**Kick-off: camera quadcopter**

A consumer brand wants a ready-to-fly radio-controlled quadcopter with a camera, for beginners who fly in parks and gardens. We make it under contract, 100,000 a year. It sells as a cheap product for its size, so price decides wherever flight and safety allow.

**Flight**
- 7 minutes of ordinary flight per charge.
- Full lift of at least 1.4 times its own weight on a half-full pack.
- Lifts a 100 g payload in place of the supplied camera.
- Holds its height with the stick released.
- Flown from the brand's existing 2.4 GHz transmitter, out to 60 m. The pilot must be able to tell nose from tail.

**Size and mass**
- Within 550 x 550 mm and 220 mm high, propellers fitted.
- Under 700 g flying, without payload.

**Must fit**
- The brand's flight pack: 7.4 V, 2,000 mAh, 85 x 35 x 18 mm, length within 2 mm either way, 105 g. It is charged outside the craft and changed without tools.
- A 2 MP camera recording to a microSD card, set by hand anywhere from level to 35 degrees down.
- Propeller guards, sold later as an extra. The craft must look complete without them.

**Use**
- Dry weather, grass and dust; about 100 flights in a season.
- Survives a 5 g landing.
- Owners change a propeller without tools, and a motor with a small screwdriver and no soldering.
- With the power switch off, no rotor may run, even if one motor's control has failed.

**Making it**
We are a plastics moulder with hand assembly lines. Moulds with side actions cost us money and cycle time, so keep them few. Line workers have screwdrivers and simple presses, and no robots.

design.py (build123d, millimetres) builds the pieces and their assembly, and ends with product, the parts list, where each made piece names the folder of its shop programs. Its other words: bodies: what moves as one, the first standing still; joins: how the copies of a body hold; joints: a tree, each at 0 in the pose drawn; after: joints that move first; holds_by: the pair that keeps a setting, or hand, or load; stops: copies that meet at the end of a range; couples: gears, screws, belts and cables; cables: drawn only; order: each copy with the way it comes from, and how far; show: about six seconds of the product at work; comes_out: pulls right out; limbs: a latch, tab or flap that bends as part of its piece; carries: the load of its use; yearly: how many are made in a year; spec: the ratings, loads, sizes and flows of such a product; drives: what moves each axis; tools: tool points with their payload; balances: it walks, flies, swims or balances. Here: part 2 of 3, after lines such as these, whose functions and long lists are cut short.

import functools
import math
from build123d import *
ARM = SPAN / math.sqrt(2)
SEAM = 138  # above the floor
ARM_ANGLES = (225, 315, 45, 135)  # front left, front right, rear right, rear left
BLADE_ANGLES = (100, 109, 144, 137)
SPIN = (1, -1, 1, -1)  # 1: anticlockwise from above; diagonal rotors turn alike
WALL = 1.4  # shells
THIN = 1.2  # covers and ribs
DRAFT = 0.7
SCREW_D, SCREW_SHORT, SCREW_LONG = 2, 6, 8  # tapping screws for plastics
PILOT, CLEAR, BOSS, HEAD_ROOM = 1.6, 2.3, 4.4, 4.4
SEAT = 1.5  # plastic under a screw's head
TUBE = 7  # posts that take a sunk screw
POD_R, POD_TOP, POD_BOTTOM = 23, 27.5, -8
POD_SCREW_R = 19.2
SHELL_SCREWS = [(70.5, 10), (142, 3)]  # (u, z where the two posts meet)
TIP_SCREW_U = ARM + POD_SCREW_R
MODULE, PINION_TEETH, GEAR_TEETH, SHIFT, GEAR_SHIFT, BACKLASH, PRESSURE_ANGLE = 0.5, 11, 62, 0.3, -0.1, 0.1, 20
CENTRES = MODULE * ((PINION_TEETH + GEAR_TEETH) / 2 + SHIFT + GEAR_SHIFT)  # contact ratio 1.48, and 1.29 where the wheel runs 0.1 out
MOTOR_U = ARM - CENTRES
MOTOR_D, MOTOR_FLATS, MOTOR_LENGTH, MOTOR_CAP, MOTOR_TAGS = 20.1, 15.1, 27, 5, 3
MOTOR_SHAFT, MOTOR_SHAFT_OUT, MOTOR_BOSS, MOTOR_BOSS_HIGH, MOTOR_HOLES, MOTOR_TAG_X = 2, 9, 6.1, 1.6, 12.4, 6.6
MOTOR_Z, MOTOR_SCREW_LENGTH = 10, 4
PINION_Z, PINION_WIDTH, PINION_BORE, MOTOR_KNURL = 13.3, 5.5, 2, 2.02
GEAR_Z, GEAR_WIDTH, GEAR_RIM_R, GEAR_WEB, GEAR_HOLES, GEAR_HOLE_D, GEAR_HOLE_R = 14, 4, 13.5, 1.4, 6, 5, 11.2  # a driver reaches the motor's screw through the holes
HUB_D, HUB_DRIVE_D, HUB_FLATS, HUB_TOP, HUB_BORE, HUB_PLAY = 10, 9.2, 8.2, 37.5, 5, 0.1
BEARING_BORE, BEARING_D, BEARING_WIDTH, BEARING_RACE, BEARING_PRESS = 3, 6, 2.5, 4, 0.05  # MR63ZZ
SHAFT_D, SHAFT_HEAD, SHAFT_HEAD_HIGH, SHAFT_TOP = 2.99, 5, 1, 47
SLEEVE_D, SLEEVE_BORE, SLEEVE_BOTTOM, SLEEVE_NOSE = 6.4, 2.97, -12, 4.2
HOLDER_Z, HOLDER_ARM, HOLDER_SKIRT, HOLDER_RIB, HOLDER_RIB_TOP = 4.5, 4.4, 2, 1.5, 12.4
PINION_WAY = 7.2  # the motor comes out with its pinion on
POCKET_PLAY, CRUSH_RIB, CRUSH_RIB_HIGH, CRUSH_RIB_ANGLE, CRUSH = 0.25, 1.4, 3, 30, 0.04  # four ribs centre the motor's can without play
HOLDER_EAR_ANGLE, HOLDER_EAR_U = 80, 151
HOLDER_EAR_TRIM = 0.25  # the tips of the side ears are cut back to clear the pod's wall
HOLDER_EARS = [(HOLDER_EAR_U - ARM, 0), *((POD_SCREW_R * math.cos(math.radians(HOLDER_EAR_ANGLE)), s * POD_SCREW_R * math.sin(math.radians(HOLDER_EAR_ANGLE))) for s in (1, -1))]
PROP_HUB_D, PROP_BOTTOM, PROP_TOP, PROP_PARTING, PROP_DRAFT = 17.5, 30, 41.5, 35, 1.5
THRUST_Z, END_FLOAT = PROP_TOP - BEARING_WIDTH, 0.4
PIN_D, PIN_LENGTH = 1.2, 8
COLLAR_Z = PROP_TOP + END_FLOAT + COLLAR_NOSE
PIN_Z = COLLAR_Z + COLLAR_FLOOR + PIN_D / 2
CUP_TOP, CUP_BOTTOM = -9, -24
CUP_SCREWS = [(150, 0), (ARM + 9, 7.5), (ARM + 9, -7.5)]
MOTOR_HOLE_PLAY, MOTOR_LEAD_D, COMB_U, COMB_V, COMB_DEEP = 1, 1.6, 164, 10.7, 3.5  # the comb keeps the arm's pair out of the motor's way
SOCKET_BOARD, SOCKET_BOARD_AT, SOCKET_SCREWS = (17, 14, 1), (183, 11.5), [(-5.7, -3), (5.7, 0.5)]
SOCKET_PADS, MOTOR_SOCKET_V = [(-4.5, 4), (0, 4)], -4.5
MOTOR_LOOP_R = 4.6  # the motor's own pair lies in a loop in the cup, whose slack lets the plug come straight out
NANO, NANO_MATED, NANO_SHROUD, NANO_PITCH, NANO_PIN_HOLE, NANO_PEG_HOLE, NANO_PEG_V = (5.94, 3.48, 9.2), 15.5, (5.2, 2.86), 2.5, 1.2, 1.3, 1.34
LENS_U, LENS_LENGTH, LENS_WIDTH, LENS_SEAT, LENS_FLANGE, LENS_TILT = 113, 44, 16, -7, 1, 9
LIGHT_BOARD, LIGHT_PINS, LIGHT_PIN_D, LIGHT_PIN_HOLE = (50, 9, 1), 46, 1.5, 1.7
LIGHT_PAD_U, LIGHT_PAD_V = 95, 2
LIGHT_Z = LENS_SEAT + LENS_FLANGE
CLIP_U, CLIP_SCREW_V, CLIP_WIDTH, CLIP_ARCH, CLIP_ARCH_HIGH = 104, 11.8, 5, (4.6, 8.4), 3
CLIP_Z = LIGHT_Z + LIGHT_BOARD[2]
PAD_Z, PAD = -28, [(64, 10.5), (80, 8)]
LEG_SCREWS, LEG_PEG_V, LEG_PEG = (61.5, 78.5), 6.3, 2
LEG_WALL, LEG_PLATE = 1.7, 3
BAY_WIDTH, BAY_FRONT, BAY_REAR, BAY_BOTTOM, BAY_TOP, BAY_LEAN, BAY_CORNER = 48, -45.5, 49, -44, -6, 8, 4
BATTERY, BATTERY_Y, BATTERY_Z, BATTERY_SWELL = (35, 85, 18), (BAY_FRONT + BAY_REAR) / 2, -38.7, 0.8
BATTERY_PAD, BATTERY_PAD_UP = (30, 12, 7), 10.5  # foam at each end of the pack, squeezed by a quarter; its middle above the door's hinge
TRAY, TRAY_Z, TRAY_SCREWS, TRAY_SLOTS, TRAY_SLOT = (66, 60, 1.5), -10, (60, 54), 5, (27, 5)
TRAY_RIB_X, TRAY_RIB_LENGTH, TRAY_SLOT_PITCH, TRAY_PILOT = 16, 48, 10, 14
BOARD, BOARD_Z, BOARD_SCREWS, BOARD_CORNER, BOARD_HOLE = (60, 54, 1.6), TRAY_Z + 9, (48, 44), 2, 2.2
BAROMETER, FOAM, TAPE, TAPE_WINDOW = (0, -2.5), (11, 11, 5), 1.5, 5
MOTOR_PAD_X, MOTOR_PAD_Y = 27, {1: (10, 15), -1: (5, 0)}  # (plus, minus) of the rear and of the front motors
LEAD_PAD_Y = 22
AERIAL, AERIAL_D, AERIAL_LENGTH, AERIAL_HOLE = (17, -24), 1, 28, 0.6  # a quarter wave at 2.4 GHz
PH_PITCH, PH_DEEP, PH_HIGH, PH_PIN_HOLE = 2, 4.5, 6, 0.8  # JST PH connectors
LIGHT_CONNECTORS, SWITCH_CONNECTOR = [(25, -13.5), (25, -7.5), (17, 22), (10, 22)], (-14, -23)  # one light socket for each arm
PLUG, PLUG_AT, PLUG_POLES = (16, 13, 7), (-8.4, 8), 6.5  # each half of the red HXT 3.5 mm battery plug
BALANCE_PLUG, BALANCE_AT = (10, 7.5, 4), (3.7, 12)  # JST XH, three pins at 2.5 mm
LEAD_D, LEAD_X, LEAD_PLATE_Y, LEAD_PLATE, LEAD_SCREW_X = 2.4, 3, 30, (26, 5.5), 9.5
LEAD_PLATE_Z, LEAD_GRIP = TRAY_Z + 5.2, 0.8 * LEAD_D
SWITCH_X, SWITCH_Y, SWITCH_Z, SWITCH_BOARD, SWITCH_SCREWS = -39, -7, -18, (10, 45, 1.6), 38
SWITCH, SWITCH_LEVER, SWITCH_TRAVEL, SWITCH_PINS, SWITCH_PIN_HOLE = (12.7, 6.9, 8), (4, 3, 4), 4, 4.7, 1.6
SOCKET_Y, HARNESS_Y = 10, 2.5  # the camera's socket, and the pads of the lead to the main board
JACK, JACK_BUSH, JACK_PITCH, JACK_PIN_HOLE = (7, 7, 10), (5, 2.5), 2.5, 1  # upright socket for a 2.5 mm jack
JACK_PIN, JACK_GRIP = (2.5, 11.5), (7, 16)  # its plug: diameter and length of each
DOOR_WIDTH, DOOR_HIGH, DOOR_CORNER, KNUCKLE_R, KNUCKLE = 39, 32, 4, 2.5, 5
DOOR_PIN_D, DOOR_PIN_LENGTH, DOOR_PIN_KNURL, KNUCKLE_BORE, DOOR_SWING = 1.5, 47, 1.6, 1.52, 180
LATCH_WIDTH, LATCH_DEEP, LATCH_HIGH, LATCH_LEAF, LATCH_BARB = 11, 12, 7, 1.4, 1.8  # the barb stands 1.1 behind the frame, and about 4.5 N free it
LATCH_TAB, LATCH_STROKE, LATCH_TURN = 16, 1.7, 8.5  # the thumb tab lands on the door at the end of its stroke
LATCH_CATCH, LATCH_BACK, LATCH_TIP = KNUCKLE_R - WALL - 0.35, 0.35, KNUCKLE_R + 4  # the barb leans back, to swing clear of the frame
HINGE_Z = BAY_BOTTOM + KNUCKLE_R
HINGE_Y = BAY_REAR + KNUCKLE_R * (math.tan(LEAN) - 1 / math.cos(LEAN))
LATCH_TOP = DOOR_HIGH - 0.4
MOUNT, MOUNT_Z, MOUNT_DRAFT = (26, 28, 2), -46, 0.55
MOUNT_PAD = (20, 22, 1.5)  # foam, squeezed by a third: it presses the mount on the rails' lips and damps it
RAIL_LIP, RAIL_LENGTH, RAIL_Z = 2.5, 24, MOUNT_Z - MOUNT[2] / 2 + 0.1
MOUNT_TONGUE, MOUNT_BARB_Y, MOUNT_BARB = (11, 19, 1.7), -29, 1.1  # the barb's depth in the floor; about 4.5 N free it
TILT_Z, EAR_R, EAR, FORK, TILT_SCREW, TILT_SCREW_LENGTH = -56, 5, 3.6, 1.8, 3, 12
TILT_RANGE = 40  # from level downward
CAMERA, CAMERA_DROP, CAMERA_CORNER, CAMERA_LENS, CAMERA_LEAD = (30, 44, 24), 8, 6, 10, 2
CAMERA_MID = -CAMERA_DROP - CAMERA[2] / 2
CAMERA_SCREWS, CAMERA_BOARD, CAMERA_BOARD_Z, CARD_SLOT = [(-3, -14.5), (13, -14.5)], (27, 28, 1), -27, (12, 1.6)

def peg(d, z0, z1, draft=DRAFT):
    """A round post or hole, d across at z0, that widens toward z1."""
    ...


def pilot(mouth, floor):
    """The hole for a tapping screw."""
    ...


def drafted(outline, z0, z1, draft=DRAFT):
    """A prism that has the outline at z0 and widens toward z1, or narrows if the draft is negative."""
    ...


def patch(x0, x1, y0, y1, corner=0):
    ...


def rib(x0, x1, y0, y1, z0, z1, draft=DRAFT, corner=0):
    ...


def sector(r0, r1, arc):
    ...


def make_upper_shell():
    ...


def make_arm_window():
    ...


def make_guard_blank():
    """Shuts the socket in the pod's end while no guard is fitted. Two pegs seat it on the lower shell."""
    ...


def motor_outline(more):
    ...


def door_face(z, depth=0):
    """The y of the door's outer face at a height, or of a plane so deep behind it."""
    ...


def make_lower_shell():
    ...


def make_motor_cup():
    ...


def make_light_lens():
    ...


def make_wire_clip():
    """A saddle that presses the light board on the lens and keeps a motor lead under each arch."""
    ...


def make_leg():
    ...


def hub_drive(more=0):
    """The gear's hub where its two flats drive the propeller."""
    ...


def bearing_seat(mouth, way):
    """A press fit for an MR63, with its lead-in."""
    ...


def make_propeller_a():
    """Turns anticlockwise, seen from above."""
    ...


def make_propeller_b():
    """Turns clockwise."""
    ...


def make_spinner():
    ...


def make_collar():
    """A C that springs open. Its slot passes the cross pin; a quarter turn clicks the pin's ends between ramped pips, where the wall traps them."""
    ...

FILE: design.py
# ---------------------------------------------------------------- Drive
def teeth(count, shift):
    """Outline of an involute spur gear, with a tooth on +x."""
    pitch, alpha = MODULE * count / 2, math.radians(PRESSURE_ANGLE)
    base, tip, root = pitch * math.cos(alpha), pitch + MODULE * (1 + shift), pitch - MODULE * (1.25 - shift)
    involute = lambda a: math.tan(a) - a
    thick = MODULE * (math.pi / 2 + 2 * shift * math.tan(alpha)) - BACKLASH / 2
    half = lambda r: thick / (2 * pitch) + involute(alpha) - involute(math.acos(min(base / r, 1)))
    spot = lambda r, a: (r * math.cos(a), r * math.sin(a))
    radii = (root, (root + tip) / 2, tip)
    with BuildSketch() as outline:
        with BuildLine():
            for k in range(count):
                a, b = 2 * math.pi * k / count, 2 * math.pi * (k + 1) / count
                ThreePointArc([spot(r, a - half(r)) for r in radii])
                ThreePointArc([spot(tip, a + s * half(tip)) for s in (-1, 0, 1)])
                ThreePointArc([spot(r, a + half(r)) for r in radii[::-1]])
                ThreePointArc([spot(root, t) for t in (a + half(root), (a + b) / 2, b - half(root))])
        make_face()
    return outline.sketch


def make_main_gear():
    top, web = GEAR_Z + GEAR_WIDTH, GEAR_Z + (GEAR_WIDTH - GEAR_WEB) / 2
    with BuildPart() as gear:
        with BuildSketch(Plane.XY.offset(GEAR_Z)):
            add(teeth(GEAR_TEETH, GEAR_SHIFT))
        extrude(amount=GEAR_WIDTH)
        add([peg(2 * GEAR_RIM_R, web, GEAR_Z, 3), peg(2 * GEAR_RIM_R, web + GEAR_WEB, top, 3)], mode=Mode.SUBTRACT)
        add([peg(HUB_D, PROP_BOTTOM - 0.3, web + GEAR_WEB, 0.6), peg(HUB_D, GEAR_Z, web, 3), hub_drive()])
        chamfer(gear.edges().group_by(Axis.Z)[-1], 0.3)
        with PolarLocations(GEAR_HOLE_R, GEAR_HOLES):
            add(peg(GEAR_HOLE_D, GEAR_Z, top, 0), mode=Mode.SUBTRACT)
        add(peg(HUB_BORE, GEAR_Z + BEARING_WIDTH, HUB_TOP, -0.5), mode=Mode.SUBTRACT)
        add([*bearing_seat(GEAR_Z, 1), *bearing_seat(HUB_TOP, -1)], mode=Mode.SUBTRACT)
    return gear.part


def make_pinion():
    with BuildPart() as pinion:
        with BuildSketch():
            add(teeth(PINION_TEETH, SHIFT))
            Circle(PINION_BORE / 2, mode=Mode.SUBTRACT)
        extrude(amount=PINION_WIDTH)
        add(peg(PINION_BORE, PINION_WIDTH - 0.2, PINION_WIDTH, 45), mode=Mode.SUBTRACT)  # lead-in, on the motor's side
    return pinion.part


def make_rotor_shaft():
    """Stands still. It is pressed into the holder's sleeve from below, and its head takes the lift."""
    with BuildPart() as shaft:
        add([peg(SHAFT_D, SLEEVE_BOTTOM, SHAFT_TOP, 0), peg(SHAFT_HEAD, SLEEVE_BOTTOM, SLEEVE_BOTTOM - SHAFT_HEAD_HIGH, 0)])
        chamfer(shaft.edges().group_by(Axis.Z)[-1], 0.3)
        fillet(shaft.edges().group_by(Axis.Z)[0], 0.3)
        with Locations((0, 0, PIN_Z)):
            Cylinder(PIN_D / 2 + 0.025, SHAFT_HEAD, rotation=(0, 90, 0), mode=Mode.SUBTRACT)
    return shaft.part


def make_motor_holder():
    top, deck = HOLDER_Z + SEAT, MOTOR_Z + SEAT
    with BuildPart() as holder:
        with BuildSketch(Plane.XY.offset(HOLDER_Z)):
            for x, y in HOLDER_EARS:
                with Locations((x / 2, y / 2)):
                    SlotCenterToCenter(math.hypot(x, y), HOLDER_ARM, rotation=math.degrees(math.atan2(y, x)))
            add(sector(POD_SCREW_R + HOLDER_ARM / 2 - HOLDER_EAR_TRIM, POD_R, 180), mode=Mode.SUBTRACT)
        extrude(amount=SEAT)
        with Locations((-CENTRES, 0)):
            add([drafted(motor_outline(THIN + 0.3), HOLDER_Z, z, -DRAFT) for z in (deck, HOLDER_SKIRT)])
        add([peg(SLEEVE_D, z, HOLDER_Z, 0.6) for z in (SLEEVE_BOTTOM, GEAR_Z - 1.5)])
        add(peg(SLEEVE_NOSE, GEAR_Z, GEAR_Z - 1.5, 36))
        ribs = [(180, CENTRES - MOTOR_D / 2), (HOLDER_EAR_ANGLE, POD_SCREW_R - 3.2), (-HOLDER_EAR_ANGLE, POD_SCREW_R - 3.2)]
        add([Rot(Z=angle) * rib(0, long, -HOLDER_RIB / 2, HOLDER_RIB / 2, HOLDER_RIB_TOP if angle < 180 else MOTOR_Z, top) for angle, long in ribs])
        with Locations((-CENTRES, 0)):
            add([drafted(motor_outline(POCKET_PLAY), MOTOR_Z, HOLDER_SKIRT - 1), peg(PINION_WAY, MOTOR_Z - 1, deck + 1, 0)], mode=Mode.SUBTRACT)
            for side in (1, -1):
                with PolarLocations(MOTOR_D / 2 - CRUSH + CRUSH_RIB / 2, 2, side * CRUSH_RIB_ANGLE):
                    add([peg(CRUSH_RIB, MOTOR_Z - CRUSH_RIB_HIGH, z, draft) for z, draft in ((MOTOR_Z, 0), (HOLDER_Z, -11))])  # each with a lead-in
            with GridLocations(MOTOR_HOLES, 0, 2, 1):
                Hole(CLEAR / 2)
        add([peg(SLEEVE_BORE, SLEEVE_BOTTOM, GEAR_Z, 0), peg(SLEEVE_BORE, SLEEVE_BOTTOM + 0.4, SLEEVE_BOTTOM, 40)], mode=Mode.SUBTRACT)
        with Locations(*HOLDER_EARS):
            Hole(CLEAR / 2)
    return holder.part


# ---------------------------------------------------------------- Battery bay and boards
def latch_width():
    return Plane.ZX * rib(0, 2 * DOOR_HIGH, -LATCH_WIDTH / 2, LATCH_WIDTH / 2, LATCH_TIP, -LATCH_DEEP, -0.55)


def knuckle_bore(side):
    """The hole for the hinge pin, with its lead-in."""
    end = side * DOOR_WIDTH / 2
    return [Plane.YZ * peg(KNUCKLE_BORE, end - side * deep, end, draft) for deep, draft in ((KNUCKLE, 0), (0.3, 30))]


def make_battery_door():
    """About its hinge, with y outward. The hairpin at the top is the latch: pressed down, its barb clears the frame."""
    half, face = DOOR_WIDTH / 2, KNUCKLE_R
    bend = (face - LATCH_DEEP + LATCH_HIGH / 2, LATCH_TOP - LATCH_HIGH / 2)
    root, inner, tab = LATCH_TOP - LATCH_HIGH, LATCH_HIGH / 2 - LATCH_LEAF, LATCH_TOP - LATCH_LEAF + 0.1
    with BuildPart() as door:
        with BuildSketch(Plane.XZ.offset(-face)) as panel:
            Rectangle(DOOR_WIDTH, DOOR_HIGH, align=(Align.CENTER, Align.MIN))
            fillet(panel.vertices().group_by(Axis.Y)[-1], DOOR_CORNER)
            with Locations((0, root + LATCH_LEAF - 0.1)):
                Rectangle(LATCH_WIDTH + 2, DOOR_HIGH, align=(Align.CENTER, Align.MIN), mode=Mode.SUBTRACT)
            with Locations((0, tab - LATCH_STROKE)):
                Rectangle(LATCH_TAB + 2, LATCH_HIGH, align=(Align.CENTER, Align.MIN), mode=Mode.SUBTRACT)
        extrude(amount=WALL)
        with BuildSketch(Plane.YZ):  # lip round the pin
            Circle(face)
            Circle(face - WALL, mode=Mode.SUBTRACT)
            Rectangle(face, face, align=(Align.MIN, Align.MAX), mode=Mode.INTERSECT)
        extrude(amount=half, both=True)
        with BuildSketch(Plane.YZ.offset(half - KNUCKLE), Plane.YZ.offset(-half)):
            Circle(face)
            Rectangle(face, face, align=Align.MIN)
        extrude(amount=KNUCKLE)
        add([*knuckle_bore(1), *knuckle_bore(-1)], mode=Mode.SUBTRACT)
        with BuildSketch(Plane.YZ) as hairpin:
            with BuildLine():
                catch, tip = LATCH_CATCH, LATCH_TIP
                ThreePointArc((bend[0], LATCH_TOP), (face - LATCH_DEEP, bend[1]), (bend[0], root))
                Polyline((bend[0], root), (face, root - 0.1), (face, root + LATCH_LEAF - 0.1), (bend[0], bend[1] - inner))
                ThreePointArc((bend[0], bend[1] - inner), (bend[0] - inner, bend[1]), (bend[0], bend[1] + inner))
                Polyline((bend[0], bend[1] + inner), (tip, bend[1] + inner + 0.1), (tip, LATCH_TOP), (catch, LATCH_TOP + 0.1), (catch - LATCH_BACK, LATCH_TOP + LATCH_BARB),
                         (catch - LATCH_BACK - 0.4, LATCH_TOP + LATCH_BARB), (catch - 4, LATCH_TOP + 0.05), (bend[0], LATCH_TOP))
            make_face()
        add(extrude(hairpin.sketch, LATCH_WIDTH / 2, both=True, mode=Mode.PRIVATE) & latch_width())
        add([Plane.ZX * rib(tab, tab + LATCH_LEAF + 0.1, s * (LATCH_WIDTH / 2 - 0.5), s * LATCH_TAB / 2, catch, tip, -0.55) for s in (1, -1)])
    return door.part


def make_tray():
    """The roof of the battery bay, which carries the main board. Its two ribs hold the pack down, fence in the plugs and stop the door."""
    top, low, stop = TRAY_Z + TRAY[2], BATTERY_Z + BATTERY[2] + BATTERY_SWELL, lambda z: door_face(z, WALL + 0.1)
    with BuildPart() as hold_down:
        with BuildSketch(Plane.YZ):
            Polygon((-TRAY_RIB_LENGTH / 2, TRAY_Z), (0.2 - TRAY_RIB_LENGTH / 2, low), (stop(low) - 6, low), (stop(low + 3), low + 3), (stop(TRAY_Z), TRAY_Z), align=None)
        extrude(amount=1, both=True)
        add(rib(-0.5, 0.5, -TRAY[1], TRAY[1], low, TRAY_Z), mode=Mode.INTERSECT)
    with BuildPart() as tray:
        with BuildSketch(Plane.XY.offset(TRAY_Z)):
            RectangleRounded(*TRAY[:2], 3)
            with Locations((0, LEAD_PLATE_Y - 2)):
                Rectangle(2 * TRAY_RIB_X, LEAD_PLATE[1] + 4)
            add([patch(s * (TRAY_RIB_X - 1.5), s * (TRAY_RIB_X + 1.5), 0, stop(TRAY_Z) - 1, 1) for s in (1, -1)])
            with GridLocations(0, TRAY_SLOT_PITCH, 1, TRAY_SLOTS):
                SlotOverall(*TRAY_SLOT, mode=Mode.SUBTRACT)
            with GridLocations(*TRAY_SCREWS, 2, 2):
                Circle(CLEAR / 2, mode=Mode.SUBTRACT)
        extrude(amount=TRAY[2])
        with GridLocations(2 * TRAY_RIB_X, 0, 2, 1):
            add(hold_down.part)
        with GridLocations(TRAY[0] - 2, 0, 2, 1):
            add(rib(-0.5, 0.5, -TRAY_RIB_LENGTH / 2 + 2, TRAY_RIB_LENGTH / 2 - 2, top + 2, top))
        with GridLocations(*BOARD_SCREWS, 2, 2):
            add(peg(BOSS, BOARD_Z, top))
            add(pilot(BOARD_Z, top), mode=Mode.SUBTRACT)
        with Locations((0, LEAD_PLATE_Y)), GridLocations(2 * LEAD_SCREW_X, 0, 2, 1):
            add(peg(BOSS, LEAD_PLATE_Z, top))
            add(pilot(LEAD_PLATE_Z, TRAY_Z), mode=Mode.SUBTRACT)
    return tray.part


def make_lead_plate():
    """Grips the battery leads on the tray, so that no pull reaches their solder joints."""
    floor = TRAY_Z + TRAY[2] - LEAD_PLATE_Z
    with BuildPart() as plate:
        with BuildSketch():
            RectangleRounded(*LEAD_PLATE, 2)
            with GridLocations(2 * LEAD_SCREW_X, 0, 2, 1):
                Circle(CLEAR / 2, mode=Mode.SUBTRACT)
        extrude(amount=SEAT)
        with GridLocations(2 * LEAD_X, 0, 3, 1):  # fences beside and between the leads
            add(rib(-0.5, 0.5, -2.3, 2.3, floor + 0.4, 0))
        with GridLocations(0, 2.5, 1, 2):  # bars that squeeze them by a fifth
            add(rib(-2 * LEAD_X, 2 * LEAD_X, -0.5, 0.5, floor + LEAD_GRIP, 0))
    return plate.part


def ph_pins(count):
    return [((k - (count - 1) / 2) * PH_PITCH, 0) for k in range(count)]


def make_main_board():
    with BuildPart() as board:
        with BuildSketch():
            RectangleRounded(*BOARD[:2], BOARD_CORNER)
            with GridLocations(*BOARD_SCREWS, 2, 2):
                Circle(BOARD_HOLE / 2, mode=Mode.SUBTRACT)
            for at, count in [*((at, 2) for at in LIGHT_CONNECTORS), (SWITCH_CONNECTOR, 4)]:
                with Locations(at), Locations(*ph_pins(count)):
                    Circle(PH_PIN_HOLE / 2, mode=Mode.SUBTRACT)
            with Locations(AERIAL):
                Circle(AERIAL_HOLE / 2, mode=Mode.SUBTRACT)
        extrude(amount=BOARD[2])
    return board.part


def make_switch_board():
    with BuildPart() as board:
        with BuildSketch():
            RectangleRounded(*SWITCH_BOARD[:2], BOARD_CORNER)
            with GridLocations(0, SWITCH_SCREWS, 1, 2):
                Circle(BOARD_HOLE / 2, mode=Mode.SUBTRACT)
            with Locations((0, SWITCH_Y)), GridLocations(0, SWITCH_PINS, 1, 3):
                Circle(SWITCH_PIN_HOLE / 2, mode=Mode.SUBTRACT)
            with Locations((0, SOCKET_Y)), GridLocations(0, JACK_PITCH, 1, 3):
                Circle(JACK_PIN_HOLE / 2, mode=Mode.SUBTRACT)
        extrude(amount=SWITCH_BOARD[2])
    return board.part


def make_socket_board():
    with BuildPart() as board:
        with BuildSketch():
            RectangleRounded(*SOCKET_BOARD[:2], BOARD_CORNER)
            with Locations(*SOCKET_SCREWS):
                Circle(BOARD_HOLE / 2, mode=Mode.SUBTRACT)
            with Locations((0, MOTOR_SOCKET_V)), GridLocations(NANO_PITCH, 0, 2, 1):
                Circle(NANO_PIN_HOLE / 2, mode=Mode.SUBTRACT)
            with Locations((0, MOTOR_SOCKET_V + NANO_PEG_V)):
                Circle(NANO_PEG_HOLE / 2, mode=Mode.SUBTRACT)
        extrude(amount=SOCKET_BOARD[2])
    return board.part


def make_light_board():
    with BuildPart() as board:
        with BuildSketch():
            RectangleRounded(*LIGHT_BOARD[:2], 2 * BOARD_CORNER)
            with GridLocations(LIGHT_PINS, 0, 2, 1):
                Circle(LIGHT_PIN_HOLE / 2, mode=Mode.SUBTRACT)
        extrude(amount=LIGHT_BOARD[2])
    return board.part


def foam_pad(size, window=0):
    with BuildPart() as foam:
        with BuildSketch():
            RectangleRounded(*size[:2], 1)
            if window:
                RectangleRounded(window, window, 0.5, mode=Mode.SUBTRACT)
        extrude(amount=size[2])
    return foam.part


def make_barometer_tape():
    """A frame of double-sided foam tape round the pressure sensor, and higher than it."""
    return foam_pad((*FOAM[:2], TAPE), TAPE_WINDOW)


def make_barometer_foam():
    """Open-cell foam, free of glue, on the frame. The sensor breathes through it, out of the light and the rotor wash."""
    return foam_pad(FOAM)


def make_battery_pad():
    return foam_pad(BATTERY_PAD)


def make_mount_pad():
    return foam_pad(MOUNT_PAD)


# ---------------------------------------------------------------- Camera, about its tilt axis
def make_camera_mount():
    """Slides into the rails under the belly from the front, until the barb on its tongue clicks into the floor."""
    top, (wide, long, thick) = MOUNT_Z - TILT_Z + MOUNT[2] / 2, MOUNT
    tilt = math.radians(TILT_RANGE)
    stop = (CAMERA_DROP * math.sin(tilt) + 4 * math.cos(tilt), 4 * math.sin(tilt) - CAMERA_DROP * math.cos(tilt))
    root, end, barb = 1 - long / 2, -long / 2 - MOUNT_TONGUE[1], BAY_BOTTOM + MOUNT_BARB - TILT_Z
    over, under = (MOUNT_Z - TILT_Z + s * MOUNT_TONGUE[2] / 2 for s in (1, -1))
    with BuildPart() as mount:
        with BuildSketch(mode=Mode.PRIVATE) as plate:  # its leading edge rides up on to the lips
            Polygon((-long / 2, top - thick), (long / 2 - 2, top - thick), (long / 2, top - thick + 0.7), (long / 2, top), (-long / 2, top), align=None)
        add([Plane.YZ * drafted(plate.sketch, 0, s * wide / 2, -MOUNT_DRAFT) for s in (1, -1)])
        with BuildSketch(Plane.YZ):  # the ear; its two corners end the tilt
            Polygon((-7, top - 1), (-7, -CAMERA_DROP), (-4, -CAMERA_DROP), (3.5, -5.5), stop, (stop[0], top - 1), align=None)
            Circle(TILT_SCREW / 2 + 0.1, mode=Mode.SUBTRACT)
        extrude(amount=EAR / 2, both=True)
        add([Plane.YZ * rib(-0.7, 0.7, EAR_R + 0.6, top - 1, 0, s * (wide / 2 - RAIL_LIP - 0.5), -DRAFT) for s in (1, -1)])  # braces the ear
        with BuildSketch() as tongue:
            Polygon((root, under), (root, over), (MOUNT_BARB_Y + 5.5, over), (MOUNT_BARB_Y + 0.6, barb), (MOUNT_BARB_Y, barb), (MOUNT_BARB_Y, over),
                    (end, over), (end, under - 2), (end + 1.5, under - 2), (end + 1.5, under), align=None)
        add([Plane.YZ * drafted(tongue.sketch, 0, s * MOUNT_TONGUE[0] / 2, -MOUNT_DRAFT) for s in (1, -1)])
    return mount.part


def camera_body(side, wall=0):
    y, z = CAMERA[1] / 2 - wall, CAMERA[2] / 2 - wall
    with BuildPart() as body:
        add(Plane.YZ * rib(-y, y, CAMERA_MID - z, CAMERA_MID + z, 0, side * (CAMERA[0] / 2 - wall), -1, CAMERA_CORNER - wall))
        fillet(body.faces().sort_by(Axis.X)[-(side > 0)].edges(), 3 - wall)
    return body.part


def camera_notches():
    """The opening for the lens and the one that grips the lead, half in each half of the case."""
    wall = CAMERA[1] / 2
    return [Plane.ZX * Pos(z, 0) * peg(d, s * (wall - 2 * THIN), s * (wall + THIN), 0) for s, z, d in ((-1, CAMERA_MID, CAMERA_LENS + 0.1), (1, CAMERA_MID - 2, 0.85 * CAMERA_LEAD))]


def camera_half(side):
    """The half of the case toward +x takes the screws' threads and the card slot, the other their heads."""
    far = side * CAMERA[0] / 2
    along_x = lambda y, z, shape: Plane.YZ * Pos(y, z) * shape
    with BuildPart() as room:
        add(camera_body(side, THIN))
        add([along_x(y, z, peg(BOSS if side > 0 else TUBE, 0, far)) for y, z in CAMERA_SCREWS], mode=Mode.SUBTRACT)
        rails = [rib(y0, y1, s * (CAMERA_BOARD[2] / 2 + 0.05), s * (CAMERA_BOARD[2] / 2 + 1.05), far - side * 3.5, far, 0) for y0, y1 in ((-14, -6), (10, 16)) for s in (1, -1)]
        rails += [rib(y, y + 1, -CAMERA_BOARD[2], CAMERA_BOARD[2], far - side * 3.5, far, 0) for y in (-CAMERA_BOARD[1] / 2 - 0.05, CAMERA_BOARD[1] / 2 + 1.05)]  # end stops
        add([along_x(0, CAMERA_BOARD_Z, rail) for rail in rails], mode=Mode.SUBTRACT)
    with BuildPart() as case:
        add(camera_body(side))
        add(room.part, mode=Mode.SUBTRACT)
        with BuildSketch(Plane.YZ.offset(side * EAR / 2)):
            Circle(EAR_R)
            Rectangle(2 * EAR_R, CAMERA_DROP + THIN / 2, align=(Align.CENTER, Align.MAX))
            Circle(TILT_SCREW / 2 + 0.1, mode=Mode.SUBTRACT)
        extrude(amount=side * FORK)
        add(camera_notches(), mode=Mode.SUBTRACT)
        if side > 0:
            add([along_x(y, z, pilot(0, far - THIN)) for y, z in CAMERA_SCREWS], mode=Mode.SUBTRACT)
            slot = rib(-CARD_SLOT[0] / 2, CARD_SLOT[0] / 2, 0, CARD_SLOT[1], far - 2, far + 1, 0)  # microSD, 11 x 1
            add(along_x(2, CAMERA_BOARD_Z + CAMERA_BOARD[2] / 2, slot), mode=Mode.SUBTRACT)
        else:
            add([along_x(y, z, hole) for y, z in CAMERA_SCREWS for hole in (peg(HEAD_ROOM, -SEAT, far - 1), peg(CLEAR, 0, -SEAT, 0))], mode=Mode.SUBTRACT)
    return case.part


def make_camera_case():
    return camera_half(1)


def make_camera_cover():
    return camera_half(-1)


# ---------------------------------------------------------------- Bought parts
def make_camera_module():
    wide, long, thick = CAMERA_BOARD
    front, deck = 1 - long / 2, CAMERA_BOARD_Z + thick / 2
    with BuildPart() as module:
        add(rib(-wide / 2, wide / 2, front, front + long, deck - thick, deck, 0))
        add([rib(-8, 8, front, front + 1, deck, CAMERA_MID + 8, 0), rib(-6, 6, front - 5, front, CAMERA_MID - 6, CAMERA_MID + 6, 0)])  # sensor board and lens holder
        add([rib(0, wide / 2, -3.8, 7.8, deck, deck + 1.6, 0), rib(-10, -2, -2, 6, deck, deck + 1, 0), rib(-3, 3, 10, long / 2, deck, CAMERA_MID - 0.5, 0)])  # card socket, processor, lead's connector
        with Locations(Plane.XZ.offset(-front) * Pos(0, CAMERA_MID)):
            add(peg(CAMERA_LENS, 5, 12, 0))
            add(peg(3, 10.5, 12, 55), mode=Mode.SUBTRACT)
    return module.part


def make_motor():
    with BuildPart() as motor:
        add(drafted(motor_outline(0), 0, MOTOR_CAP - MOTOR_LENGTH, 0))
        fillet(motor.faces().sort_by(Axis.Z)[-1].edges(), 0.9)
        add(drafted(motor_outline(-0.5), MOTOR_CAP - MOTOR_LENGTH, -MOTOR_LENGTH, 0))  # brush cap
        add([peg(MOTOR_BOSS, 0, MOTOR_BOSS_HIGH, 0), peg(MOTOR_BOSS, -MOTOR_LENGTH, -MOTOR_LENGTH - MOTOR_TAGS / 2, 0)])
        add(peg(MOTOR_SHAFT + 0.04, MOTOR_BOSS_HIGH, -MOTOR_LENGTH, 0), mode=Mode.SUBTRACT)
        with GridLocations(2 * MOTOR_TAG_X, 0, 2, 1):
            add(rib(-0.2, 0.2, -1, 1, -MOTOR_LENGTH, -MOTOR_LENGTH - MOTOR_TAGS, 0))
        with GridLocations(MOTOR_HOLES, 0, 2, 1):
            add(peg(SCREW_D, 0, -MOTOR_SCREW_LENGTH, 0), mode=Mode.SUBTRACT)
    return motor.part


def make_motor_shaft():
    with BuildPart() as shaft:
        add(peg(MOTOR_SHAFT, 0.1 - MOTOR_LENGTH, MOTOR_SHAFT_OUT, 0))
        add(peg(MOTOR_KNURL, MOTOR_BOSS_HIGH + 1, MOTOR_SHAFT_OUT, 0))  # straight knurl under the pinion
        chamfer(shaft.edges().group_by(Axis.Z)[-1], 0.2)
    return shaft.part


def ring(bore, d, high):
    with BuildPart() as part:
        add(peg(d, 0, high, 0))
        Hole(bore / 2)
    return part.part


def ball_track(more):
    return Pos(Z=BEARING_WIDTH / 2) * Solid.make_torus(BEARING_RACE / 2 + 0.25, 0.5 + more)


def make_bearing_inner_ring():
    with BuildPart() as inner:
        add(ring(BEARING_BORE, BEARING_RACE, BEARING_WIDTH))
        add(ball_track(0.02), mode=Mode.SUBTRACT)
    return inner.part


def make_bearing_outer_ring():
    """With its balls and shields."""
    with BuildPart() as outer:
        add([ring(BEARING_RACE + 0.06, BEARING_D, BEARING_WIDTH), ball_track(0)])
        add([peg(BEARING_D - 0.8, z, z + 0.2, 0) for z in (0, BEARING_WIDTH - 0.2)], mode=Mode.SUBTRACT)  # the shields lie back
    return outer.part


def make_pin(d, length):
    with BuildPart() as pin:
        add(peg(d, 0, length, 0))
        chamfer(pin.edges().filter_by(GeomType.CIRCLE), d / 10)
    return pin.part


def make_door_pin():
    """Its knurl, drawn plain, bites into one knuckle of the door."""
    end = (DOOR_PIN_LENGTH + DOOR_WIDTH) / 2 - 0.5
    with BuildPart() as pin:
        add([make_pin(DOOR_PIN_D, DOOR_PIN_LENGTH), peg(DOOR_PIN_KNURL, end - KNUCKLE + 1, end, 0)])
    return pin.part


def make_screw(d, length, head, high, pointed=True):
    """Pan head with a cross recess."""
    with BuildPart() as screw:
        add(peg(head, 0, high, 0))
        fillet(screw.edges().group_by(Axis.Z)[-1], high * 0.45)
        point = 0.8 * d * pointed
        add([peg(d, 0, point - length, 0), *([peg(d / 5, -length, point - length, math.degrees(math.atan(0.5)))] if pointed else [])])
        with PolarLocations(0, 2, angular_range=180):
            add(rib(-head / 4, head / 4, -d / 9, d / 9, high, high / 3, 0), mode=Mode.SUBTRACT)
    return screw.part


def make_tilt_nut():
    with BuildPart() as nut:
        with BuildSketch():
            RegularPolygon(5.5 / 2, 6, major_radius=False)
        extrude(amount=2.8)
        add(peg(5.3, 2.8, 4, 0))
        Hole(TILT_SCREW / 2)
    return nut.part


def make_battery():
    wide, long, high = BATTERY
    with BuildPart() as pack:
        Box(wide, long, high, align=(Align.CENTER, Align.CENTER, Align.MIN))
        fillet(pack.edges(), 2)
        add(rib(7, 15, long / 2 - 0.1, long / 2 + 0.3, high - 4, high + 8, 0))  # pull tab of tape
    return pack.part


def make_power_plug(male):
    """Two barrels side by side; the male half's pins lie in the other's sockets."""
    long, wide, high = PLUG
    way = 1 if male else -1
    with BuildPart() as plug:
        with Locations(Plane.YZ), GridLocations(PLUG_POLES, 0, 2, 1):
            add(peg(high, 0, way * long, 0))
            add(peg(3.5, 0, -8, 0), mode=Mode.ADD if male else Mode.SUBTRACT)
    return plug.part


def make_balance_plug():
    with BuildPart() as plug:
        Box(*BALANCE_PLUG, align=(Align.CENTER, Align.CENTER, Align.MIN))
    return plug.part


def make_ph_socket(count):
    """JST PH socket on its board, with the plug in it."""
    x, y = (count + 1) * PH_PITCH / 2, PH_DEEP / 2
    with BuildPart() as socket:
        add(rib(-x, x, -y, y, 0, PH_HIGH, 0))
        with Locations(*ph_pins(count)):
            add(peg(0.6, 0, -3.2, 0))
        add(rib(0.4 - x, x - 0.4, 0.5 - y, y - 0.5, PH_HIGH, PH_HIGH + 2, 0))
    return socket.part


def make_motor_socket():
    """Molex Nano-Fit header. The shroud on one side takes the plug's latch, and so keys it."""
    x, y, high = NANO[0] / 2, NANO[1] / 2, NANO[2]
    half, out = NANO_SHROUD[0] / 2, y + NANO_SHROUD[1]
    with BuildPart() as socket:
        add([rib(-x, x, -y, y, 0, high, 0), rib(-half, half, y, out, 0, high, 0)])
        add([rib(0.5 - x, x - 0.5, 0.5 - y, y - 0.5, 2.5, high, 0), rib(0.8 - half, half - 0.8, y, out - 0.8, 2.5, high, 0), rib(-1.6, 1.6, y, out, 4.5, high - 2, 0)], mode=Mode.SUBTRACT)
        with GridLocations(NANO_PITCH, 0, 2, 1):
            add(peg(0.8, 0, -3, 0))
        with Locations((0, NANO_PEG_V)):
            add(peg(NANO_PEG_HOLE - 0.1, 0, -2, 0))
    return socket.part

def make_motor_plug():
    x, y, high = NANO[0] / 2, NANO[1] / 2, NANO[2]
    face, catch = y + NANO_SHROUD[1] - 0.9, high - 2.05
    with BuildPart() as plug:
        add([rib(-x, x, -y, y, high, NANO_MATED, 0), rib(0.55 - x, x - 0.55, 0.55 - y, y - 0.55, 2.6, high, 0)])
        with BuildSketch(Plane.YZ):  # latch
            Polygon((y, high + 2), (face - 0.7, high + 2), (face - 0.7, 5), (face, 5), (face + 0.6, catch - 0.4), (face + 0.6, catch), (face, catch),
                    (face, NANO_MATED - 1), (face - 0.7, NANO_MATED - 1), (face - 0.7, high + 2.8), (y, high + 2.8), align=None)
        extrude(amount=1.5, both=True)
    return plug.part


def make_aerial():
    with BuildPart() as wire:
        add([peg(AERIAL_D, 0, AERIAL_LENGTH, 0), peg(AERIAL_HOLE - 0.1, 0, -BOARD[2] - 1, 0)])
    return wire.part


def make_camera_socket():
    half, mouth = JACK[0] / 2, JACK[2] + JACK_BUSH[1]
    with BuildPart() as socket:
        add([rib(-half, half, -half, half, 0, JACK[2], 0), peg(JACK_BUSH[0], JACK[2], mouth, 0)])
        add(peg(JACK_PIN[0], mouth, mouth - JACK_PIN[1] - 0.3, 0), mode=Mode.SUBTRACT)
        with GridLocations(0, JACK_PITCH, 1, 3):
            add(peg(JACK_PIN_HOLE - 0.3, 0, -3.2, 0))
    return socket.part


def make_camera_plug():
    """The jack, with its moulded grip."""
    mouth = JACK[2] + JACK_BUSH[1]
    with BuildPart() as plug:
        add([peg(JACK_PIN[0], mouth, mouth - JACK_PIN[1], 0), peg(JACK_GRIP[0], mouth, mouth + JACK_GRIP[1], -3)])
        chamfer(plug.edges().group_by(Axis.Z)[0], 0.5)
    return plug.part


def make_switch_body():
    long, wide, high = SWITCH
    run = (SWITCH_LEVER[0] + SWITCH_TRAVEL) / 2
    with BuildPart() as body:
        add(rib(-long / 2, long / 2, -wide / 2, wide / 2, 0, high, 0))
        add(rib(-run, run, -SWITCH_LEVER[1] / 2 - 0.1, SWITCH_LEVER[1] / 2 + 0.1, high - 1, high, 0), mode=Mode.SUBTRACT)
        with GridLocations(SWITCH_PINS, 0, 3, 1):
            add(rib(-0.6, 0.6, -0.2, 0.2, 0, -3.2, 0))
    return body.part


def make_switch_lever():
    long, wide, out = SWITCH_LEVER
    with BuildPart() as lever:
        with Locations((-SWITCH_TRAVEL / 2, 0)):
            add(rib(-long / 2, long / 2, -wide / 2, wide / 2, SWITCH[2] - 0.95, SWITCH[2] + out, 0))
    return lever.part


# ---------------------------------------------------------------- Assembly
CRAFT = Pos(Z=SEAM)
ARMS = [CRAFT * Rot(Z=angle) for angle in ARM_ANGLES]
PODS = [arm * Pos(ARM, 0) for arm in ARMS]
ROTORS = [at * Rot(Z=blades - angle) for at, blades, angle in zip(PODS, BLADE_ANGLES, ARM_ANGLES)]
MOTORS = [arm * Pos(MOTOR_U, 0, MOTOR_Z) for arm in ARMS]
RATIO = GEAR_TEETH / PINION_TEETH
FLIP = Rot(X=180)
PINIONS = [arm * Pos(MOTOR_U, 0, PINION_Z + PINION_WIDTH) * Rot(Z=180 / PINION_TEETH - (blades - angle - 180) * RATIO) * FLIP for arm, blades, angle in zip(ARMS, BLADE_ANGLES, ARM_ANGLES)]
ON_BOARD = CRAFT * Pos(Z=BOARD_Z + BOARD[2])
ON_SWITCH_BOARD = CRAFT * Pos(SWITCH_X, 0, SWITCH_Z) * Rot(Y=180)
DOOR = CRAFT * Pos(0, HINGE_Y, HINGE_Z) * Rot(X=-BAY_LEAN)
FRONT_WALL = CRAFT * Pos(0, 2 * BATTERY_Y - HINGE_Y, HINGE_Z) * Rot(Z=180) * Rot(X=-BAY_LEAN)
SOCKET_BOARDS = [arm * Pos(*SOCKET_BOARD_AT) for arm in ARMS]
TILT = CRAFT * Pos(Z=TILT_Z)
BATTERY_TOP = BATTERY_Z + BATTERY[2]
PLUG_Z = BATTERY_TOP + PLUG[2] / 2


def corners(size):
    return [(x * size[0] / 2, y * size[1] / 2) for x in (-1, 1) for y in (-1, 1)]


if __name__ == "__main__":
    cup, blank, window, lens, clip, leg = make_motor_cup(), make_guard_blank(), make_arm_window(), make_light_lens(), make_wire_clip(), make_leg()
    holder, shaft, motor, motor_shaft, pinion, gear = make_motor_holder(), make_rotor_shaft(), make_motor(), make_motor_shaft(), make_pinion(), make_main_gear()
    inner_ring, outer_ring, collar, spinner = make_bearing_inner_ring(), make_bearing_outer_ring(), make_collar(), make_spinner()
    propeller_a, propeller_b, cross_pin, light_board, light_connector = make_propeller_a(), make_propeller_b(), make_pin(PIN_D, PIN_LENGTH), make_light_board(), make_ph_socket(2)
    socket_board, motor_socket, motor_plug, battery_pad = make_socket_board(), make_motor_socket(), make_motor_plug(), make_battery_pad()
    short, long = (make_screw(SCREW_D, length, 3.8, 1.66) for length in (SCREW_SHORT, SCREW_LONG))
    motor_screw = make_screw(SCREW_D, MOTOR_SCREW_LENGTH, 4, 1.6, False)
    bearing_heights = (GEAR_Z, HUB_TOP - BEARING_WIDTH, THRUST_Z)
    assembly = Compound(children=[
        CRAFT * make_lower_shell(),  # Lower shell-1
        CRAFT * make_upper_shell(),  # Upper shell-1
        *[arm * cup for arm in ARMS],  # Motor cup
        *[at * blank for at in PODS],  # Guard blank
        *[arm * window for arm in ARMS],  # Arm window
        *[arm * lens for arm in ARMS],  # Light lens
        *[arm * Pos(LENS_U, 0, LIGHT_Z) * light_board for arm in ARMS[:2]],  # Red light board
        *[arm * Pos(LENS_U, 0, LIGHT_Z) * light_board for arm in ARMS[2:]],  # Green light board
        *[arm * Pos(CLIP_U, 0, CLIP_Z) * clip for arm in ARMS],  # Wire clip
        *[arm * leg for arm in ARMS],  # Leg
        *[at * holder for at in PODS],  # Motor holder
        *[at * shaft for at in PODS],  # Rotor shaft
        *[at * motor for at in MOTORS],  # Motor
        *[at * motor_shaft for at in MOTORS],  # Motor shaft
        *[at * socket_board for at in SOCKET_BOARDS],  # Socket board
        *[at * Pos(0, MOTOR_SOCKET_V) * Rot(Y=180) * motor_socket for at in SOCKET_BOARDS],  # Motor socket
        *[at * Pos(0, MOTOR_SOCKET_V) * Rot(Y=180) * motor_plug for at in SOCKET_BOARDS],  # Motor plug
        *[at * pinion for at in PINIONS],  # Pinion
        *[at * gear for at in ROTORS],  # Main gear
        *[at * Pos(Z=z) * inner_ring for at in PODS for z in bearing_heights],  # Bearing inner ring
        *[at * Pos(Z=z) * outer_ring for at in PODS for z in bearing_heights],  # Bearing outer ring
        *[at * propeller_a for at, spin in zip(ROTORS, SPIN) if spin > 0],  # Propeller A
        *[at * propeller_b for at, spin in zip(ROTORS, SPIN) if spin < 0],  # Propeller B
        *[at * Pos(Z=COLLAR_Z) * collar for at in PODS],  # Collar
        *[at * Pos(-PIN_LENGTH / 2, 0, PIN_Z) * Rot(Y=90) * cross_pin for at in PODS],  # Cross pin
        *[at * Pos(Z=PROP_TOP) * Rot(Z=90) * spinner for at in ROTORS],  # Spinner
        CRAFT * make_tray(),  # Tray-1
        CRAFT * Pos(0, LEAD_PLATE_Y, LEAD_PLATE_Z) * make_lead_plate(),  # Lead plate-1
        CRAFT * Pos(Z=BOARD_Z) * make_main_board(),  # Main board-1
        ON_BOARD * Pos(*BAROMETER) * make_barometer_tape(),  # Barometer tape-1
        ON_BOARD * Pos(*BAROMETER, TAPE) * make_barometer_foam(),  # Barometer foam-1
        ON_BOARD * Pos(*AERIAL) * make_aerial(),  # Aerial-1
        *[ON_BOARD * Pos(*at) * light_connector for at in LIGHT_CONNECTORS],  # Light connector
        ON_BOARD * Pos(*SWITCH_CONNECTOR) * make_ph_socket(4),  # Switch connector-1
        ON_SWITCH_BOARD * Pos(Z=-SWITCH_BOARD[2]) * make_switch_board(),  # Switch board-1
        ON_SWITCH_BOARD * Pos(0, SWITCH_Y) * Rot(Z=90) * make_switch_body(),  # Switch body-1
        ON_SWITCH_BOARD * Pos(0, SWITCH_Y) * Rot(Z=90) * make_switch_lever(),  # Switch lever-1
        ON_SWITCH_BOARD * Pos(0, SOCKET_Y) * make_camera_socket(),  # Camera socket-1
        ON_SWITCH_BOARD * Pos(0, SOCKET_Y) * make_camera_plug(),  # Camera plug-1
        CRAFT * Pos(0, BATTERY_Y, BATTERY_Z) * make_battery(),  # Battery-1
        *[at * Pos(0, KNUCKLE_R - WALL, BATTERY_PAD_UP) * Rot(X=90) * battery_pad for at in (FRONT_WALL, DOOR)],  # Battery pad
        CRAFT * Pos(*PLUG_AT, PLUG_Z) * Rot(Z=-90) * make_power_plug(False),  # Battery plug-1
        CRAFT * Pos(*PLUG_AT, PLUG_Z) * Rot(Z=-90) * make_power_plug(True),  # Power plug-1
        CRAFT * Pos(*BALANCE_AT, BATTERY_TOP) * make_balance_plug(),  # Balance plug-1
        DOOR * make_battery_door(),  # Battery door-1
        DOOR * Pos(-DOOR_PIN_LENGTH / 2, 0) * Rot(Y=90) * make_door_pin(),  # Door pin-1
        TILT * make_camera_mount(),  # Camera mount-1
        CRAFT * Pos(Z=MOUNT_Z + MOUNT[2] / 2 - 0.04) * make_mount_pad(),  # Mount pad-1
        TILT * make_camera_case(),  # Camera case-1
        TILT * make_camera_cover(),  # Camera cover-1
        TILT * make_camera_module(),  # Camera module-1
        TILT * Pos(-EAR / 2 - FORK, 0) * Rot(Y=-90) * make_screw(TILT_SCREW, TILT_SCREW_LENGTH, 5.6, 2.4, False),  # Tilt screw-1
        TILT * Pos(EAR / 2 + FORK, 0) * Rot(Y=90) * make_tilt_nut(),  # Tilt nut-1
        *[TILT * Pos(-SEAT, y, z) * Rot(Y=-90) * long for y, z in CAMERA_SCREWS],  # Camera screw
        *[at * Pos(s * MOTOR_HOLES / 2, 0, SEAT) * motor_screw for at in MOTORS for s in (1, -1)],  # Motor screw
        *[at * Pos(x, y, HOLDER_Z) * FLIP * short for at in PODS for x, y in HOLDER_EARS],  # Holder screw
        *[arm * Pos(u, 0, z - SEAT) * FLIP * long for arm in ARMS for u, z in [*SHELL_SCREWS, (TIP_SCREW_U, 0)]],  # Shell screw
        *[arm * Pos(u, v, CUP_TOP - SEAT) * FLIP * short for arm in ARMS for u, v in CUP_SCREWS],  # Cup screw
        *[arm * Pos(u, 0, PAD_Z - LEG_PLATE) * FLIP * long for arm in ARMS for u in LEG_SCREWS],  # Leg screw
        *[arm * Pos(CLIP_U, s * CLIP_SCREW_V, CLIP_Z + SEAT) * short for arm in ARMS for s in (1, -1)],  # Clip screw
        *[at * Pos(u, v, SOCKET_BOARD[2]) * short for at in SOCKET_BOARDS for u, v in SOCKET_SCREWS],  # Socket screw
        *[CRAFT * Pos(x, y, TRAY_Z + TRAY[2]) * short for x, y in corners(TRAY_SCREWS)],  # Tray screw
        *[ON_BOARD * Pos(x, y) * short for x, y in corners(BOARD_SCREWS)],  # Board screw
        *[CRAFT * Pos(s * LEAD_SCREW_X, LEAD_PLATE_Y, LEAD_PLATE_Z + SEAT) * short for s in (1, -1)],  # Plate screw
        *[CRAFT * Pos(SWITCH_X, s * SWITCH_SCREWS / 2, SWITCH_Z + SWITCH_BOARD[2]) * short for s in (1, -1)],  # Switch screw
    ])


# ---------------------------------------------------------------- Product
UP, DOWN, FRONT, BACK = [0, 0, 1], [0, 0, -1], [0, -1, 0], [0, 1, 0]


def place(frame, *point):
    return [round(v, 3) for v in (frame * Pos(*point)).position]


def copies(name, count, first=1):
    return [f"{name}-{k}" for k in range(first, first + count)]


def made(folder, material, finish, **more):
    return {"folder": folder, "material": material, "finish": finish, **more}


def lead(d, colour, points, body="frame", carried=math.inf):
    """A cable through points of the craft; the first and the last give only its direction at the ends. The body carries so many of them."""
    path = [Vector(p[:3]) + Vector(0, 0, SEAM) for p in points]
    through = []
    for k in range(1, len(path) - 1):
        before, after = (path[k + n] - path[k + n - 1] for n in (0, 1))
        way = (Vector(points[k][3:]) if points[k][3:] else before if k == 1 else after if k == len(path) - 2 else before / before.length**2 + after / after.length**2).normalized()
        through.append([body if k <= carried else "frame", [round(v, 2) for v in path[k]], [round(v, 3) for v in way]])
    return {"d": d, "finish": f"{colour} plastic", "through": through}


def bend(start, way, end, steps=2):
    """Points along the arc that leaves start along way, each followed by its direction."""
    arc = Edge.make_tangent_arc(start, way, end)
    return [(*(arc @ (k / steps)), *(arc % (k / steps))) for k in range(steps + 1)]


def along_arm(angle, points, side=1):
    turned = lambda u, v, z: tuple(Vector(u, side * v, z).rotate(Axis.Z, angle))
    return [turned(*p[:3]) + (turned(*p[3:]) if p[3:] else ()) for p in points]


def arm_leads(angle, spin, light_socket):
    """The thick pair to one socket board, the motor's own pair to its plug, and the thin pair to one light board."""
    sx, sy = (round(math.sqrt(2) * f(math.radians(angle))) for f in (math.cos, math.sin))
    board, arch, tags = BOARD_Z + BOARD[2], sum(CLIP_ARCH) / 2, MOTOR_Z - MOTOR_LENGTH - MOTOR_TAGS + 0.5
    (cx, cy), (bu, bv) = light_socket, SOCKET_BOARD_AT
    leads = []
    for pole, colour in enumerate(("red", "black")):
        lane = pole if spin > 0 else 1 - pole  # 0 runs inside and below 1, to the further pad
        x, y, v, comb = sx * MOTOR_PAD_X, MOTOR_PAD_Y[sy][pole], arch + (lane - 0.5) * (MOTOR_LEAD_D + 0.1), (lane + 0.5) * MOTOR_LEAD_D - COMB_DEEP
        start = [(x - sx * 0.3, y - sy * 0.3, board - 1), (x, y, board), (x + sx * (7 - 3 * pole), y + sy * 6, board + 7)]
        run = [(54, v - 4 * sx * sy, 5 + lane), (70.5, v + 1.5, 2), (90, v, -2.8), (CLIP_U, v, CLIP_Z + 1.2), (122, v, -3.4), (142, v + 0.8, lane - 2.4), (COMB_U, COMB_V, comb, 1, 0, 0),
               (COMB_U + 5, COMB_V + 1.3 * lane, comb - 1.6 - 0.4 * lane)]
        pad_u, pad_v = bu + SOCKET_PADS[1 - lane][0], bv + SOCKET_PADS[1 - lane][1]
        way = Vector(1, 0.6 - 0.15 * lane).normalized()
        rise = bend((pad_u - 5 * way.X, pad_v - 5 * way.Y, -5), way, (pad_u, pad_v, 0), 3)
        leads.append(lead(MOTOR_LEAD_D, colour, start + along_arm(angle, [*run, *rise, (pad_u, pad_v, 1)])))
        u, v, tag, r = bu + (pole - 0.5) * NANO_PITCH, bv + MOTOR_SOCKET_V, MOTOR_U + (1 - 2 * pole) * MOTOR_TAG_X, MOTOR_LOOP_R + pole * NANO_PITCH
        low = -NANO_MATED - MOTOR_LOOP_R
        drop = [(u, v, 0), *bend((u, v, -NANO_MATED), DOWN, (u, v - MOTOR_LOOP_R, low))]
        loop = [*bend((u, 0, low), FRONT, (u - r, -r, low)), *bend((tag + r, -r, low), [-1, 0, 0], (tag, 0, tags)), (tag, 1, tags)]
        leads.append(lead(1.5, colour, along_arm(angle, drop + loop)))
        x = cx + (pole - 0.5) * PH_PITCH
        start = [(x, cy, board), (x, cy, board + PH_HIGH + 2), (x + sx * 4, cy + sy * 3, board + 14 + pole), *([(sx * 12, sy * 27, board + 14 + pole)] if sx * cx < 0 else [])]
        run = [(55, 4.5, 12), (70.5, 5.2, 6), (86, 3, 0), (LIGHT_PAD_U, LIGHT_PAD_V, CLIP_Z), (LIGHT_PAD_U + 1, LIGHT_PAD_V, CLIP_Z - 1.5)]
        leads.append(lead(1, colour, start + along_arm(angle, run, 1 - 2 * pole)))
    return leads


def battery_leads():
    """The craft's pair lies in a loop on the pack: over 90 mm are free, and the pack takes 50 of them when it is right out."""
    under, turn, rear = TRAY_Z + TRAY[2] + LEAD_GRIP / 2, LEAD_PLATE_Y + 2, BATTERY_Y + BATTERY[1] / 2
    (px, py), (bx, by), balance = PLUG_AT, BALANCE_AT, BATTERY_TOP + BALANCE_PLUG[2] / 2
    leads = []
    for side, colour, lane, drop in ((-1, "red", 10.3, 8), (1, "black", 14, 14)):
        x, pole = side * LEAD_X, px - side * PLUG_POLES / 2
        loop = [(pole, py, PLUG_Z), *bend((pole, py - PLUG[0], PLUG_Z), FRONT, (lane, py - PLUG[0], PLUG_Z), 6)]
        gripped = [(lane, by + 5, PLUG_Z, *BACK), *bend((drop, turn, PLUG_Z), BACK, (x, turn, under), 6), *bend((x, LEAD_PLATE_Y - 0.5, under), FRONT, (x, LEAD_PAD_Y, BOARD_Z), 3), (x, LEAD_PAD_Y - 0.14, BOARD_Z + 1)]
        tail = [(pole, py, PLUG_Z), (pole, py + PLUG[0], PLUG_Z), *bend((pole, rear - 7.6, PLUG_Z), BACK, (pole, rear - 0.7, BATTERY_TOP - 1.3)), (pole, rear - 0.3, BATTERY_TOP - 2.3)]
        leads += [lead(LEAD_D, colour, loop + gripped, "battery", len(loop) - 1), lead(LEAD_D, colour, tail, "battery")]
    # the three balance wires as one
    tail = [(bx, by, balance), (bx, by + BALANCE_PLUG[1] / 2, balance), *bend((bx, rear - 5, balance), BACK, (bx, rear - 1, BATTERY_TOP - 1)), (bx, rear - 0.7, BATTERY_TOP - 2)]
    return [*leads, lead(1.2, "white", tail, "battery")]


def other_leads():
    board, (sx, sy) = BOARD_Z + BOARD[2], SWITCH_CONNECTOR
    outlet, plug = TILT_Z + CAMERA_MID - 2, SWITCH_Z - JACK[2] - JACK_BUSH[1] - JACK_GRIP[1]
    return [
        *battery_leads(),
        *(lead(1, colour, [(sx + x, sy, board), (sx + x, sy, board + PH_HIGH + 2), (sx + x - 7, sy + 5 + x / 2, board + 16), (x - 35.5, x / 2 - 7, board + 15.5), (SWITCH_X, HARNESS_Y - 1 + x, board + 2), *((SWITCH_X - x, HARNESS_Y, z) for z in (-8, SWITCH_Z + SWITCH_BOARD[2], SWITCH_Z))])
          for (x, _), colour in zip(ph_pins(4), ("red", "orange", "black", "yellow"))),
        lead(CAMERA_LEAD, "black", [(0, 0, outlet), (0, CAMERA_BOARD[1] / 2, outlet), (0, CAMERA[1] / 2 - 1, outlet), (-2, 29, outlet), (-15, 37, -75), (-33, 24, -68), (SWITCH_X, SOCKET_Y, plug - 5), (SWITCH_X, SOCKET_Y, plug), (SWITCH_X, SOCKET_Y, SWITCH_Z)], "camera", 3),
    ]


# Rails   VBAT  7.4 V (8.4 V full) from the 2S pack, 12 A hovering and 22 A at most: HXT plug and 16 AWG silicone leads to J1 of the main board.
#         VMOT  VBAT through the 30 A fuse F2 and the master MOSFETs Q6 and Q8, which conduct only while U2 runs and arms them through Q7.
#         VSW   7.4 V, 0.3 A: VBAT through the 1 A fuse F1 and the slide switch, on four wires from J8. It feeds the regulator, the lights and the camera.
#         +3V3  3.3 V, 60 mA from U1: processor U2, gyro and accelerometer U3, barometer U4, 2.4 GHz receiver U5 with its wire aerial.
# Motors  3 A each hovering and 5.4 A at most, from VMOT: low-side MOSFETs Q1 to Q4 (5 milliohms at a gate of 3 V) with flyback diodes D1 to D4, pads J2 to J5,
#         and a 20 AWG pair along each arm to its socket board. The four motors and their keyed 8 A plugs are alike.
#         Neighbouring socket boards have the red lead on opposite pads, and so their motors turn opposite ways.
# Watch   U2 reads the battery through R13 and R12, and each motor's current across its own 10 milliohm shunt, R18 to R21, through a 1 ms filter:
#         54 mV at full throttle, 180 mV with the rotor blocked (18 A). Its program is no part of this design, but must reckon each motor's heat
#         from its current, keep the figure through a change of pack, and near the limit refuse a start or land.
# Lights  Q5 switches the four connectors J6, J7, J10 and J11; a thin pair runs from each to one light board.
# Camera  supply and trigger on a three-core lead from the jack socket on the switch board.
# Stop    there are no brakes, encoders or stop button. The switch takes the supply off the logic, and Q6 and Q8 then take it off all four motors.
cables = [*(cable for arm in zip(ARM_ANGLES, SPIN, LIGHT_CONNECTORS) for cable in arm_leads(*arm)), *other_leads()]

RED = "#8e1016 paint"
ROTOR_NAMES = ("front left", "front right", "rear right", "rear left")
PROPELLERS = ("Propeller A-1", "Propeller B-1", "Propeller A-2", "Propeller B-2")
MOTOR = "brushed DC motor 132, 7.4 V, 28000 rpm at 8 mN m and 5 A, knurled shaft"
BEARING = "ball bearing MR63ZZ 3 x 6 x 2.5"
SLIDE_SWITCH = "slide switch SPDT, 12.7 x 6.9, 4 mm travel, lever 4, 3 A"
POWER_PLUG = "HXT 3.5 mm two-pole battery plug, 40 A"
CAMERA_CONNECTOR = "2.5 mm three-pole jack, moulded plug and upright board socket, 1 A"
MOTOR_CONNECTOR = "Molex Nano-Fit 2-pin connector, keyed and latched plug and upright header, 8 A"
EACH = range(1, 5)


def put(names, way=None, travel=30, **more):
    return {"put": [names] if isinstance(names, str) else names, **({"from": way, "travel": travel} if way else {}), **more}


def outward(k):
    return [math.cos(math.radians(ARM_ANGLES[k - 1])), math.sin(math.radians(ARM_ANGLES[k - 1])), 0]


def bearings(k):
    """Inner and outer ring of a rotor's bearings: two in the gear's hub, and the one in the propeller that takes the lift."""
    return [[f"Bearing {side} ring-{3 * k - n}" for side in ("inner", "outer")] for n in (2, 1, 0)]


def drive_steps(k):
    lower, upper, thrust = bearings(k)
    return [
        {"group": f"motor {k}", "steps": [put([f"Motor-{k}", f"Motor shaft-{k}"]), put(f"Pinion-{k}", UP, 10)]},
        {"group": f"gear {k}", "steps": [put(f"Main gear-{k}"), put(lower, DOWN, 6), put(upper, UP, 6)]},
        {"group": f"drive {k}", "steps": [
            put(f"Motor holder-{k}"), put(f"Rotor shaft-{k}", DOWN, 62), put(f"@motor {k}", DOWN, 35),
            put(copies("Motor screw", 2, 2 * k - 1), UP, 12), put(f"@gear {k}", UP, 36)]},
        {"group": f"socket {k}", "steps": [put(f"Socket board-{k}"), put(f"Motor socket-{k}", DOWN, 10)]},
        {"group": f"propeller {k}", "steps": [put(PROPELLERS[k - 1]), put(thrust, UP, 8)]},
    ]


product = {
    "name": "Camera quadcopter",
    "yearly": 100000,
    "balances": True,
    "pieces": {
        "Lower shell": made("lower_shell", "ABS", RED),
        "Upper shell": made("upper_shell", "ABS", RED),
        "Motor cup": made("motor_cup", "ABS", RED),
        "Guard blank": made("guard_blank", "ABS", RED),
        "Battery door": made("battery_door", "ABS", RED),
        "Arm window": made("arm_window", "PC", "#6b6b70 plastic"),
        "Light lens": made("light_lens", "PC", "clear"),
        "Red light board": made("red_light_board", "FR4", "#8a7a3c plastic"),
        "Green light board": made("green_light_board", "FR4", "#8a7a3c plastic"),
        "Wire clip": made("wire_clip", "ABS", "white plastic"),
        "Leg": made("leg", "PP", "#1e2022 plastic"),
        "Motor holder": made("motor_holder", "PC", "black plastic"),
        "Rotor shaft": made("rotor_shaft", "stainless steel 304", "stainless steel"),
        "Pinion": made("pinion", "brass C360", "brass"),
        "Main gear": made("main_gear", "acetal (POM)", "white plastic"),
        "Propeller A": made("propeller_a", "PP", "#38393c plastic"),
        "Propeller B": made("propeller_b", "PP", "#38393c plastic"),
        "Collar": made("collar", "acetal (POM)", "white plastic"),
        "Spinner": made("spinner", "ABS", "chrome"),
        "Tray": made("tray", "ABS", "white plastic"),
        "Lead plate": made("lead_plate", "ABS", "white plastic"),
        "Main board": made("main_board", "FR4", "#c01818 plastic"),
        "Switch board": made("switch_board", "FR4", "#8a7a3c plastic"),
        "Socket board": made("socket_board", "FR4", "#8a7a3c plastic"),
        "Barometer tape": made("barometer_tape", "foam", "black foam"),
        "Barometer foam": made("barometer_foam", "foam", "black foam"),
        "Battery pad": made("battery_pad", "foam", "black foam"),
        "Mount pad": made("mount_pad", "foam", "black foam"),
        "Camera mount": made("camera_mount", "ABS", "black plastic"),
        "Camera case": made("camera_case", "ABS", "white plastic"),
        "Camera cover": made("camera_cover", "ABS", "white plastic"),
        "Motor": {"bought": MOTOR, "material": "steel", "finish": "zinc steel", "grams": 24,
                  "threads": [{"male": False, "d": SCREW_D, "pitch": 0.4, "from": [s * MOTOR_HOLES / 2, 0, 0], "to": [s * MOTOR_HOLES / 2, 0, -MOTOR_SCREW_LENGTH]} for s in (1, -1)]},
        "Motor shaft": {"bought": MOTOR, "material": "steel", "finish": "steel", "grams": 0.9},
        "Bearing inner ring": {"bought": BEARING, "material": "steel", "finish": "steel", "grams": 0.1},
        "Bearing outer ring": {"bought": BEARING, "material": "steel", "finish": "steel", "grams": 0.2},
        "Cross pin": {"bought": f"ISO2338 {PIN_D}x{PIN_LENGTH}"},
